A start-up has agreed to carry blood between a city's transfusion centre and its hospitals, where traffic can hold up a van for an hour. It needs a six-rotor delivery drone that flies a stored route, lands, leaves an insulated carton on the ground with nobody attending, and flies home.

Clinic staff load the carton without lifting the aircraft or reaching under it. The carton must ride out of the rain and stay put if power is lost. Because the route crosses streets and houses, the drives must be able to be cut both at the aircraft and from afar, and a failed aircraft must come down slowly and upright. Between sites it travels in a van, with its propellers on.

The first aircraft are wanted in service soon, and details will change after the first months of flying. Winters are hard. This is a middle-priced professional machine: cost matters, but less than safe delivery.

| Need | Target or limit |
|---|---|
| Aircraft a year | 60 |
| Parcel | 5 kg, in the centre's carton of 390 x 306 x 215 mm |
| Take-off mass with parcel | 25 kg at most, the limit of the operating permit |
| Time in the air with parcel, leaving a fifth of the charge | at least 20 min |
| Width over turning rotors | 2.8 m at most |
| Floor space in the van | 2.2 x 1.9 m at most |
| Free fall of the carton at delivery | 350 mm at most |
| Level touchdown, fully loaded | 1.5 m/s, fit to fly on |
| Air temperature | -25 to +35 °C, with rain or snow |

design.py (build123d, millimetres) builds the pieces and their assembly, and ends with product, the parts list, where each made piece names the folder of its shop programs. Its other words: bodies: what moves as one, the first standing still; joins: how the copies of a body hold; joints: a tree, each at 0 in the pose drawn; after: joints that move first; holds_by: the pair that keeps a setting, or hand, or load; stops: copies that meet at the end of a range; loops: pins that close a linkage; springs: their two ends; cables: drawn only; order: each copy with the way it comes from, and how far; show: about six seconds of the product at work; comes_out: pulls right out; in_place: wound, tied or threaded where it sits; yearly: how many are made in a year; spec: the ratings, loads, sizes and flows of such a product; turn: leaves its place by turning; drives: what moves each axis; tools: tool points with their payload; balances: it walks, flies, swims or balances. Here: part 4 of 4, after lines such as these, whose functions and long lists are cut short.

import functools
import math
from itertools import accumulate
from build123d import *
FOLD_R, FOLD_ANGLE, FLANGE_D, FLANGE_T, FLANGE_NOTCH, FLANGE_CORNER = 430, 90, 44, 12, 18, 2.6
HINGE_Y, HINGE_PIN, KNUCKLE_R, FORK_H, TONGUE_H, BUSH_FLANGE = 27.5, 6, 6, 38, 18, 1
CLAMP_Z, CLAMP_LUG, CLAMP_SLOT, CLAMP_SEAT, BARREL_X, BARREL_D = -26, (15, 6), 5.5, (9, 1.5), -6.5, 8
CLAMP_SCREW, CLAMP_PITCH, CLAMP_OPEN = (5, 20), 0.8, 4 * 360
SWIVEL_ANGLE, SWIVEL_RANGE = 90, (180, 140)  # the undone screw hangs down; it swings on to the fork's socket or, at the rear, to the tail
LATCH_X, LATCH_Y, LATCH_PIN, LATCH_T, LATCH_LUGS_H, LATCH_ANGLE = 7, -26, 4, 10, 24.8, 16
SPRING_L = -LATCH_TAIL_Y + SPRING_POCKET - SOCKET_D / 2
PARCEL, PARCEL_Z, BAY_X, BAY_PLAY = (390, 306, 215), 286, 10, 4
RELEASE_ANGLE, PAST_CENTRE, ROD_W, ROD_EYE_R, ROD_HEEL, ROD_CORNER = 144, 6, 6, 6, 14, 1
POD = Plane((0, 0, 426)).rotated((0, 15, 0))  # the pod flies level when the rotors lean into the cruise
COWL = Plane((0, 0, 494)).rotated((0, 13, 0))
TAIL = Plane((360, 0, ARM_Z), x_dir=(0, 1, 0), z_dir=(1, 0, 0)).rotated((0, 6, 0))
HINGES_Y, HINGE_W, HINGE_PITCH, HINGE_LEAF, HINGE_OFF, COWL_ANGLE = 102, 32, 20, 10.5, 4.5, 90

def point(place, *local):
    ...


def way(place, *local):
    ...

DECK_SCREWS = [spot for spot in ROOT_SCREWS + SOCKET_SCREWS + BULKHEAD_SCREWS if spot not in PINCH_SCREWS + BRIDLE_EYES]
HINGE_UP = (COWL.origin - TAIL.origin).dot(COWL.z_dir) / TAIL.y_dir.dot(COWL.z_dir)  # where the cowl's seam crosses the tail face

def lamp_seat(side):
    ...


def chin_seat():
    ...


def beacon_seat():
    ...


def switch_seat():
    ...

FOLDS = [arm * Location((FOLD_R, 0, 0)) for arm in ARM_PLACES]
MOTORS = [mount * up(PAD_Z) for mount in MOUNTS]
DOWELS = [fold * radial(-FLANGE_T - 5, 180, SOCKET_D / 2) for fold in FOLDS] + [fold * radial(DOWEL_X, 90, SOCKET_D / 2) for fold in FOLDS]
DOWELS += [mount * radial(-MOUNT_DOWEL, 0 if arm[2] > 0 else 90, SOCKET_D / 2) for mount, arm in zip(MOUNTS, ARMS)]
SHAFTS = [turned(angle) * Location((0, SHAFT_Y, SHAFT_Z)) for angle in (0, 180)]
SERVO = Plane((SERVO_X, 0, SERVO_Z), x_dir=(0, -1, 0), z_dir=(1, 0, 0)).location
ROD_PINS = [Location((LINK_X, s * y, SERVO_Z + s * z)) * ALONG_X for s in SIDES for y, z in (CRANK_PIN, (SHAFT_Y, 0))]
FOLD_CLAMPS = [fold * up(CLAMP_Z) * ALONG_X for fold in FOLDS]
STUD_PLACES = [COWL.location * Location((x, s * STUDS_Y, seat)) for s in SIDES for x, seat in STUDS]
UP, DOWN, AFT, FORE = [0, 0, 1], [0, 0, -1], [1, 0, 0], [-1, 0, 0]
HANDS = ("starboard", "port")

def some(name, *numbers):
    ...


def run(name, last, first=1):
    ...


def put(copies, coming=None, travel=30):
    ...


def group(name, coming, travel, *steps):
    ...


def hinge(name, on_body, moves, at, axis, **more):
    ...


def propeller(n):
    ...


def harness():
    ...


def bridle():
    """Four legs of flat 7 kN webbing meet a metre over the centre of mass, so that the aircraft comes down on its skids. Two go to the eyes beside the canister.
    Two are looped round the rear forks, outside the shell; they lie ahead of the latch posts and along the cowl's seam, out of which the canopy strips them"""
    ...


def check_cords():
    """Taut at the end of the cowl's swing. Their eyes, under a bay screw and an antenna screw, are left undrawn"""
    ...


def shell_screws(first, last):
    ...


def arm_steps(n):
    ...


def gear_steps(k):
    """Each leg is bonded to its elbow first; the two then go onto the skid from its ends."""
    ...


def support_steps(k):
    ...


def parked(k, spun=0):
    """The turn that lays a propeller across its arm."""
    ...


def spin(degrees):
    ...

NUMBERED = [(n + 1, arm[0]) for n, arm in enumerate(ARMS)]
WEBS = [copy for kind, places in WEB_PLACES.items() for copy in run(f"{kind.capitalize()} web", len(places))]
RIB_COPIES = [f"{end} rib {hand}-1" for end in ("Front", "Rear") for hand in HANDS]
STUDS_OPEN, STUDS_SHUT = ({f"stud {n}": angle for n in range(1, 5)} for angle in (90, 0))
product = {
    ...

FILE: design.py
    "bodies": {
        "frame": ["Lower ring-1"],
        **{f"{name} arm": [f"{piece}-{n}" for piece in ("Fold tongue", "Arm tube", "Motor mount", "Motor base", "Motor windings", "Latch spring")]
           + [f"Latch pin-{n + 6}", f"Latch nut-{n + 6}", f"Lead grommet-{n}", *some("Tube pin screw", n + 6, n + 12), *some("Fold bush", 2 * n - 1, 2 * n), *some("Motor bearing", 2 * n - 1, 2 * n), *run("Motor screw", 4 * n, 4 * n - 3)] for n, name in NUMBERED},
        **{f"{name} rotor": [f"Motor bell-{n}", propeller(n), f"Propeller cap-{n}", *run("Propeller screw", 4 * n, 4 * n - 3)] for n, name in NUMBERED},
        **{f"{name} latch": [f"Fold latch-{n}"] for n, name in NUMBERED},
        **{f"{name} swivel": [f"Barrel nut-{n}"] for n, name in NUMBERED},
        **{f"{name} clamp": [f"Clamp screw-{n}"] for n, name in NUMBERED},
        "cowl": ["Cowl-1", "White lamp-2", *run("Hinge cowl leaf", 2), *run("Tail screw", 12, 9), *run("Stud spring cup", 4), *run("Satellite antenna", 2), *run("Antenna screw", 4), *run("Hold-down pad", 2),
                 *[f"{name} {hand}-1" for name in ("Hinge doubler", "Stud cups", "Antenna base") for hand in HANDS]],
        **{f"stud {n}": [f"Cowl stud-{n}"] for n in range(1, 5)},
        "crank": ["Servo horn-1", *some("Pivot screw", 5, 7)],
        **{f"{hand} support": [f"Support shaft-{k}", f"Support lip-{k}", f"Support lever-{k}", f"Lever screw-{k}", *run("Lip screw", 3 * k, 3 * k - 2), *some("Pivot screw", 2 * k - 1, 2 * k, 2 * k + 4)] for k, hand in enumerate(HANDS, 1)},
        **{f"{hand} rod": [f"Release rod-{k}", *some("Pivot bush", 2 * k + 3, 2 * k + 4)] for k, hand in enumerate(HANDS, 1)},
        "parcel": ["Parcel-1"],
    },
    "joins": [
        *[[copy, f"{level} ring-1", "glue"] for copy in WEBS for level in ("Lower", "Upper")],
        *[[f"Clinch nut-{n}", "Upper ring-1" if n <= 16 else "Lower ring-1", "press"] for n in range(1, 29)],
        *[[copy, "Lower ring-1", "snap"] for copy in run("Grommet", 8)],
        *[[f"{a}-{n}", f"{b}-{n}", "glue"] for n, _ in NUMBERED for a, b in (("Stub tube", "Fold fork"), ("Arm tube", "Fold tongue"), ("Arm tube", "Motor mount"))],
        *[[f"Stub tube-{n}", f"Arm root-{n}", "clamp"] for n, _ in NUMBERED],
        *[[f"Lead grommet-{n}", f"Motor mount-{n}", "snap"] for n, _ in NUMBERED],
        *[[copy, f"Fold tongue-{n}", "press"] for n, _ in NUMBERED for copy in some("Fold bush", 2 * n - 1, 2 * n)],  # bushes are sold oversize and drawn as fitted
        *[[f"Leg-{n}", f"{name}-{n}", "glue"] for n in range(1, 5) for name in ("Leg plug", "Skid elbow")],
        *[[f"Skid-{(n + 1) // 2}", f"Skid elbow-{n}", "glue"] for n in range(1, 5)],
        *[[f"Leg insert-{n}", f"Leg plug-{n}", "press"] for n in range(1, 5)],  # knurled and melted in
        *[[f"Antenna jack-{n}", f"Antenna clamp-{(n + 1) // 2}", "glue"] for n in range(1, 5)],
        *[[f"Leg-{n}", copy, "glue"] for n, copy in enumerate(("Antenna clamp-1", "Receiver pod-1", "Receiver pod-2", "Antenna clamp-2"), 1)],
        *[[f"Pivot bush-{n}", copy, "press"] for n, copy in enumerate(some("Bulkhead", 2, 1, 1, 2) + some("Release rod", 1, 1, 2, 2), 1)],
        *[[copy, f"Bay guide-{(k + j) % 4 + 1}", "glue"] for k, copy in enumerate(("Side liner-1", "End liner-2", "Side liner-2", "End liner-1")) for j in (0, 1)],
        *[[f"{a}-{k}", f"{b}-{k}", how] for k in (1, 2) for a, b, how in (("Radio receiver", "Receiver pod", "glue"), ("Battery pad", "Battery tray", "glue"), ("Battery plug", "Battery socket", "press"))],  # the plug holds by its sprung contacts
        *[[f"Battery strap-{n}", f"{name}-{(n + 1) // 2}", "tie"] for n in range(1, 5) for name in ("Battery", "Battery tray")],  # buckled
        *[[copy, "Power board-1", "solder"] for copy in run("XT60 connector", 6) + run("Pole connector", 4)],
        ["Nose surround-1", "Upper shell-1", "glue"], ["Sensor tray-1", "Tail cover-1", "glue"], ["Switch seat-1", "Tail cover-1", "glue"],
        *[[f"{name}-1", "Lower shell-1", "glue"] for name in ("Chin antenna", "Port lamp", "Starboard lamp")],
        *[[f"Inlet duct {hand}-1", f"Nose {name}-1", "glue"] for hand in HANDS for name in ("surround", "insert")],
        ["Forward camera-1", "Nose bracket-1", "glue"], ["White lamp-1", "Tail panel-1", "glue"],
        *[[f"Cowl seal {hand}-1", cover, "glue"] for hand in HANDS for cover in ("Upper shell-1", "Tail cover-1")],
        *[[copy, "Cowl-1", "glue"] for copy in ["White lamp-2", *run("Hold-down pad", 2)] + [f"{name} {hand}-1" for name in ("Hinge doubler", "Stud cups", "Antenna base") for hand in HANDS]],
        *[[f"Stud spring cup-{n}", f"Stud cups {HANDS[n > 2]}-1", "glue"] for n in range(1, 5)],
    ],
    "joints": [
        *[hinge(f"{name} fold", "frame", f"{name} arm", point(FOLDS[n - 1], 0, HINGE_Y, 0), UP, range=[0, FOLD_ANGLE],
                after={f"{name} clamp": CLAMP_OPEN, f"{name} swivel": SWIVEL_ANGLE, f"{name} latch": LATCH_ANGLE, **parked(n - 1), **parked(n)}, holds_by=[f"Fold latch-{n}", f"Latch pin-{n}"]) for n, name in NUMBERED],
        *[hinge(f"{name} rotor", f"{name} arm", f"{name} rotor", MOTORS[n - 1].position, way(MOTORS[n - 1], 0, 0, 1)) for n, name in NUMBERED],
        *[hinge(f"{name} latch", f"{name} arm", f"{name} latch", point(FOLDS[n - 1], LATCH_X, LATCH_Y, 0), UP, range=[0, LATCH_ANGLE]) for n, name in NUMBERED],
        *[hinge(f"{name} swivel", "frame", f"{name} swivel", point(FOLD_CLAMPS[n - 1], 0, 0, BARREL_X), way(FOLDS[n - 1], 0, 1, 0), range=[0, SWIVEL_RANGE["rear" in name]],
                after={f"{name} clamp": CLAMP_OPEN}, holds_by=[f"Clamp screw-{n}", f"Fold tongue-{n}"]) for n, name in NUMBERED],
        *[{**hinge(f"{name} clamp", f"{name} swivel", f"{name} clamp", FOLD_CLAMPS[n - 1].position, way(FOLDS[n - 1], 1, 0, 0), range=[0, CLAMP_OPEN]), "type": "screw", "pitch": CLAMP_PITCH} for n, name in NUMBERED],
        # The check cords end the cowl's swing just short of the rear folds.
        hinge("cowl", "frame", "cowl", point(TAIL.location, 0, HINGE_UP, HINGE_OFF), [0, 1, 0], range=[0, COWL_ANGLE], after=STUDS_OPEN, holds_by=["Hinge fixed leaf-1", "Hinge cowl leaf-1"]),
        *[hinge(f"stud {n}", "cowl", f"stud {n}", place.position, COWL.z_dir, range=[0, 90], holds_by=[f"Stud spring cup-{n}", f"Cowl stud-{n}"]) for n, place in enumerate(STUD_PLACES, 1)],
        hinge("release", "frame", "crank", SERVO.position, AFT, range=[0, RELEASE_ANGLE]),
        *[hinge(f"{hand} support", "frame", f"{hand} support", place.position, AFT) for hand, place in zip(HANDS, SHAFTS)],
        *[hinge(f"{hand} rod", "crank", f"{hand} rod", place.position, AFT) for hand, place in zip(HANDS, ROD_PINS[0::2])],
        # The carton only lies on the lips, with 3 mm to each guide, and falls freely once it is below them
        {"name": "parcel", "type": "slide", "on": "frame", "moves": "parcel", "at": [BAY_X, 0, PARCEL_Z], "axis": DOWN, "range": [0, PARCEL_Z], "after": {"release": RELEASE_ANGLE}, "comes_out": True, "holds_by": "load"},
    ],
    "loops": [{"between": [f"{hand} rod", f"{hand} support"], "at": list(place.position), "axis": AFT} for hand, place in zip(HANDS, ROD_PINS[1::2])],
    "stops": [
        *[{"joint": f"{name} fold", "at": angle, "between": [f"Fold tongue-{n}", f"Fold fork-{n}"]} for n, name in NUMBERED for angle in (0, FOLD_ANGLE)],
        *[{"joint": f"{name} latch", "at": angle, "between": [f"Fold latch-{n}", f"Fold tongue-{n}"]} for n, name in NUMBERED for angle in (0, LATCH_ANGLE)],
        {"joint": "release", "at": 0, "between": ["Release rod-1", "Release rod-2"]},
    ],
    "springs": [{"copy": f"Latch spring-{n}", "from": [f"{name} arm", list(DOWELS[n + 5].position)], "to": [f"{name} latch", list(point(DOWELS[n + 5], 0, 0, SPRING_L))]} for n, name in NUMBERED],
    "drives": [
        *[{"joint": f"{name} rotor", "by": [f"Motor base-{n}", f"Motor bell-{n}"], "rated": 2.2, "peak": 4.5, "speed": 3800 * 6} for n, name in NUMBERED],
        {"joint": "release", "by": ["Servo case-1", "Servo horn-1"], "rated": 1, "peak": 3.2, "speed": 400},
    ],
    "tools": [{"on": "Lower ring-1", "at": [BAY_X, 0, PARCEL_Z], "payload_kg": 5}],
    "balances": True,

    # 44.4 V from two 12S packs in parallel: 65 A in loaded hover, 300 A for seconds at full thrust. Each pack (150 A) has a silicone 8 AWG pair, a 180 A plug and two 200 A pole plugs on the board,
    # and reports its current to the autopilot, which keeps within 150 A if the other drops out.
    # Switched 44.4 V: each of the six XT60 outlets has its own 60 A fuse and MOSFET. Two gate channels, A and B, are fed straight from the packs, and either keeps the drives on.
    # Both run through a pole of the stop button and a contact of the termination unit, so that either of these cuts all drives.
    # The button is worked with the rotors still, and releasing it starts nothing. Turning rotors are stopped from afar, by the termination unit's own radio.
    # Each speed controller (60 A): a twin thin-wall 12 AWG lead from its outlet, a sleeved three-core lead through root, fold and tube to its motor (50 A peak), and CAN from the autopilot, one chain a side.
    # 5 V A and 5 V B (2 A each), from two fused converters on the board: autopilot, and through it receivers, rangefinder, bay sensors and satellite antennas.
    # 12 V (3 A), with a fuse and a socket for each: mission computer with both cameras and the rod antennas, four lamps, termination unit with chin antenna and parachute trigger. 7.4 V (3 A): release servo.
    # Each lead is one cable for all its cores and has a socket of its own; small plugs and cable ties are left undrawn
    "cables": harness() + check_cords() + bridle(),
    # In service, batteries, avionics and parachute come out under the cowl, and the release through the belly. The board is unscrewed through the sensor tray and leaves by the tail hatch.
    # With stubs and undercarriage unscrewed, the lower shell and the tail cover come off and bare the controllers.
    "order": [
        put("Lower ring-1"),
        put(run("Clinch nut", 28, 17), UP), put(run("Grommet", 8), UP),
        put(run("Arm root", 6), UP), put(run("Frame screw", 24), DOWN),
        put(run("Frame spacer", 12), UP), put(run("Frame screw", 36, 25), DOWN), put(run("Leg socket", 4), UP, 50),
        *group("front bulkhead", DOWN, 30, put("Bulkhead-1"), put(some("Pivot bush", 2, 3), AFT), {"put": ["Servo case-1", "Servo horn-1"], "path": [[-8, 0, 0], [0, 6, 0], [-30, 0, 0]]},
               put(some("Servo nut", 1, 4), [0, -1, 0]), put(some("Servo nut", 2, 3), AFT), put(run("Servo screw", 4), FORE),
               put(run("Bay sensor", 2), AFT), put(run("Sensor nut", 2), FORE)),
        *group("rear bulkhead", DOWN, 30, put("Bulkhead-2"), put(some("Pivot bush", 1, 4), FORE), put("Bay sensor-3", FORE), put("Sensor nut-3", AFT)),
        put(run("Frame spacer", 16, 13), UP), put(run("Bay screw", 4), DOWN),
        put(run("Speed controller", 6), DOWN), put(run("Controller screw", 12), DOWN),
        put(["Nose bracket-1", *run("Tail bracket", 2), *run("Cable hook", 6)], DOWN, 50), put(run("Bracket screw", 20, 9), UP),
        *support_steps(1), *support_steps(2),
        put(run("Board standoff", 5), DOWN), put(run("Board screw", 5), UP),
        put(WEBS, UP, 50),
        *group("deck", UP, 30, put("Upper ring-1"), put(run("Clinch nut", 16), DOWN)),
        put(run("Frame screw", 36 + len(DECK_SCREWS), 37) + run("Bridle eye", 2), UP),
        put(run("Battery tray", 2), UP), put(run("Tray rivet", 8), UP), put(run("Battery pad", 2), UP),
        put([*run("Damper", 4), *run("Battery socket", 2), "Mission computer-1", "Termination unit-1", "Parachute-1"], UP), put(run("Damper screw", 4), DOWN), put(run("Unit screw", 4) + run("Foot screw", 8), UP),
        put("Autopilot-1", UP), put(run("Autopilot screw", 4), UP), put(RIB_COPIES, UP), put(run("Bracket screw", 8), DOWN, 50),
        *group("board", DOWN, 30, put("Power board-1"), put(run("XT60 connector", 6) + run("Pole connector", 4), DOWN)), put(run("Board screw", 10, 6), DOWN),
        *group("liner", UP, 170, put("Side liner-1"), put(run("Bay guide", 2), [0, -1, 0]), put("End liner-1", AFT), put("End liner-2", FORE), put("Bay guide-3", AFT), put("Bay guide-4", FORE), put("Side liner-2", [0, -1, 0])),
        put(run("Bay screw", 8, 5), UP),
        *group("lower shell", -POD.z_dir, 220, put("Lower shell-1"), put("Chin antenna-1", chin_seat().z_dir), put("Port lamp-1", lamp_seat(-1).z_dir), put("Starboard lamp-1", lamp_seat(1).z_dir)),
        *shell_screws(1, 6),
        *group("tail", POD.x_dir, 160, put("Sensor tray-1"), put(["Down camera-1", "Rangefinder-1"], DOWN, 50), put(run("Camera nut", 2), UP), put("Tail cover-1", POD.x_dir, 120),
               put("Switch seat-1", -switch_seat().z_dir), put("Stop switch-1", switch_seat().z_dir), put("Switch nut-1", -switch_seat().z_dir)),
        *shell_screws(7, 10),
        *gear_steps(1), *gear_steps(2),
        *[step for n, _ in NUMBERED for step in arm_steps(n)],
        put(run("Latch post", 2), UP), put(run("Post screw", 4), UP),
        put("Upper shell-1", POD.z_dir, 160), *shell_screws(11, 16),
        *group("nose", -POD.x_dir, 130, put("Nose surround-1"), *[put(f"Inlet duct {hand}-1", POD.x_dir, 100) for hand in HANDS], put("Nose insert-1", POD.x_dir, 100)), *shell_screws(17, 18), put("Forward camera-1", -POD.x_dir, 60),
        put([f"Cowl seal {hand}-1" for hand in HANDS], UP),
        put("Tail panel-1", TAIL.z_dir), put([*run("Tail screw", 4), "White lamp-1"], TAIL.z_dir),
        *group("cowl", COWL.z_dir, 120, put("Cowl-1"), put([f"{name} {hand}-1" for name in ("Stud cups", "Antenna base") for hand in HANDS] + run("Hold-down pad", 2), -COWL.z_dir, 110),
               put([f"Hinge doubler {hand}-1" for hand in HANDS], [-1, 0, -1], 50), put(run("Satellite antenna", 2), COWL.z_dir), put(run("Antenna screw", 4), -COWL.z_dir),
               put("White lamp-2", beacon_seat().z_dir))[:1],
        put(run("Battery", 2), UP, 120), {"put": run("Battery strap", 4), "in_place": "threaded"}, put(run("Battery plug", 2), UP),
        put("Parcel-1", UP, 300),
        put("@cowl", COWL.z_dir, 120),
        *[{**put([f"Stud spring cup-{n}", f"Cowl stud-{n}"], COWL.z_dir), "turn": {"at": list(place.position), "axis": list(COWL.z_dir), "angle": 90}} for n, place in enumerate(STUD_PLACES, 1)],
        *[put([f"Hinge fixed leaf-{k}", f"Hinge cowl leaf-{k}"], TAIL.z_dir) for k in (1, 2)], put(run("Tail screw", 12, 5), TAIL.z_dir),
        *[put(copies, way(MOTORS[n - 1], 0, 0, 1)) for n, _ in NUMBERED for copies in (propeller(n), f"Propeller cap-{n}", run("Propeller screw", 4 * n, 4 * n - 3))],
    ],
    "show": [
        {"move": STUDS_OPEN, "seconds": 0.2},
        {"move": {"cowl": 80}, "seconds": 0.7},
        {"move": {"cowl": 0}, "seconds": 0.6},
        {"move": STUDS_SHUT, "seconds": 0.2},
        {"move": spin(1440), "seconds": 1.3, "steady": True},
        {"move": {"release": RELEASE_ANGLE}, "seconds": 0.5},
        {"move": {"parcel": PARCEL_Z}, "seconds": 0.4},
        {"move": {**spin(2520), "release": RELEASE_ANGLE}, "seconds": 1, "steady": True},
        {"move": {joint: angle for k in range(6) for joint, angle in parked(k, 2700).items()}, "seconds": 0.4},
        {"move": {f"{name} clamp": CLAMP_OPEN for _, name in NUMBERED}, "seconds": 0.2},
        {"move": {f"{name} {lock}": angle for _, name in NUMBERED for lock, angle in (("swivel", SWIVEL_ANGLE), ("latch", LATCH_ANGLE))}, "seconds": 0.2},
        {"move": {f"{name} fold": FOLD_ANGLE for _, name in NUMBERED}, "seconds": 0.7},
        {"move": {f"{name} fold": 0 for _, name in NUMBERED}, "seconds": 0.7},
        {"move": {f"{name} {lock}": 0 for _, name in NUMBERED for lock in ("swivel", "latch")}, "seconds": 0.2},
        {"move": {f"{name} clamp": 0 for _, name in NUMBERED}, "seconds": 0.2},
    ],
    "spec": {"grams": 19900, "volts": 44.4, "watts": 2880,
             "hot": {copy: 45 for copy in run("Battery", 2)},
             "loads": [{"on": f"Motor mount-{n}", "newtons": 122, "way": UP} for n in (1, 2)]},
}
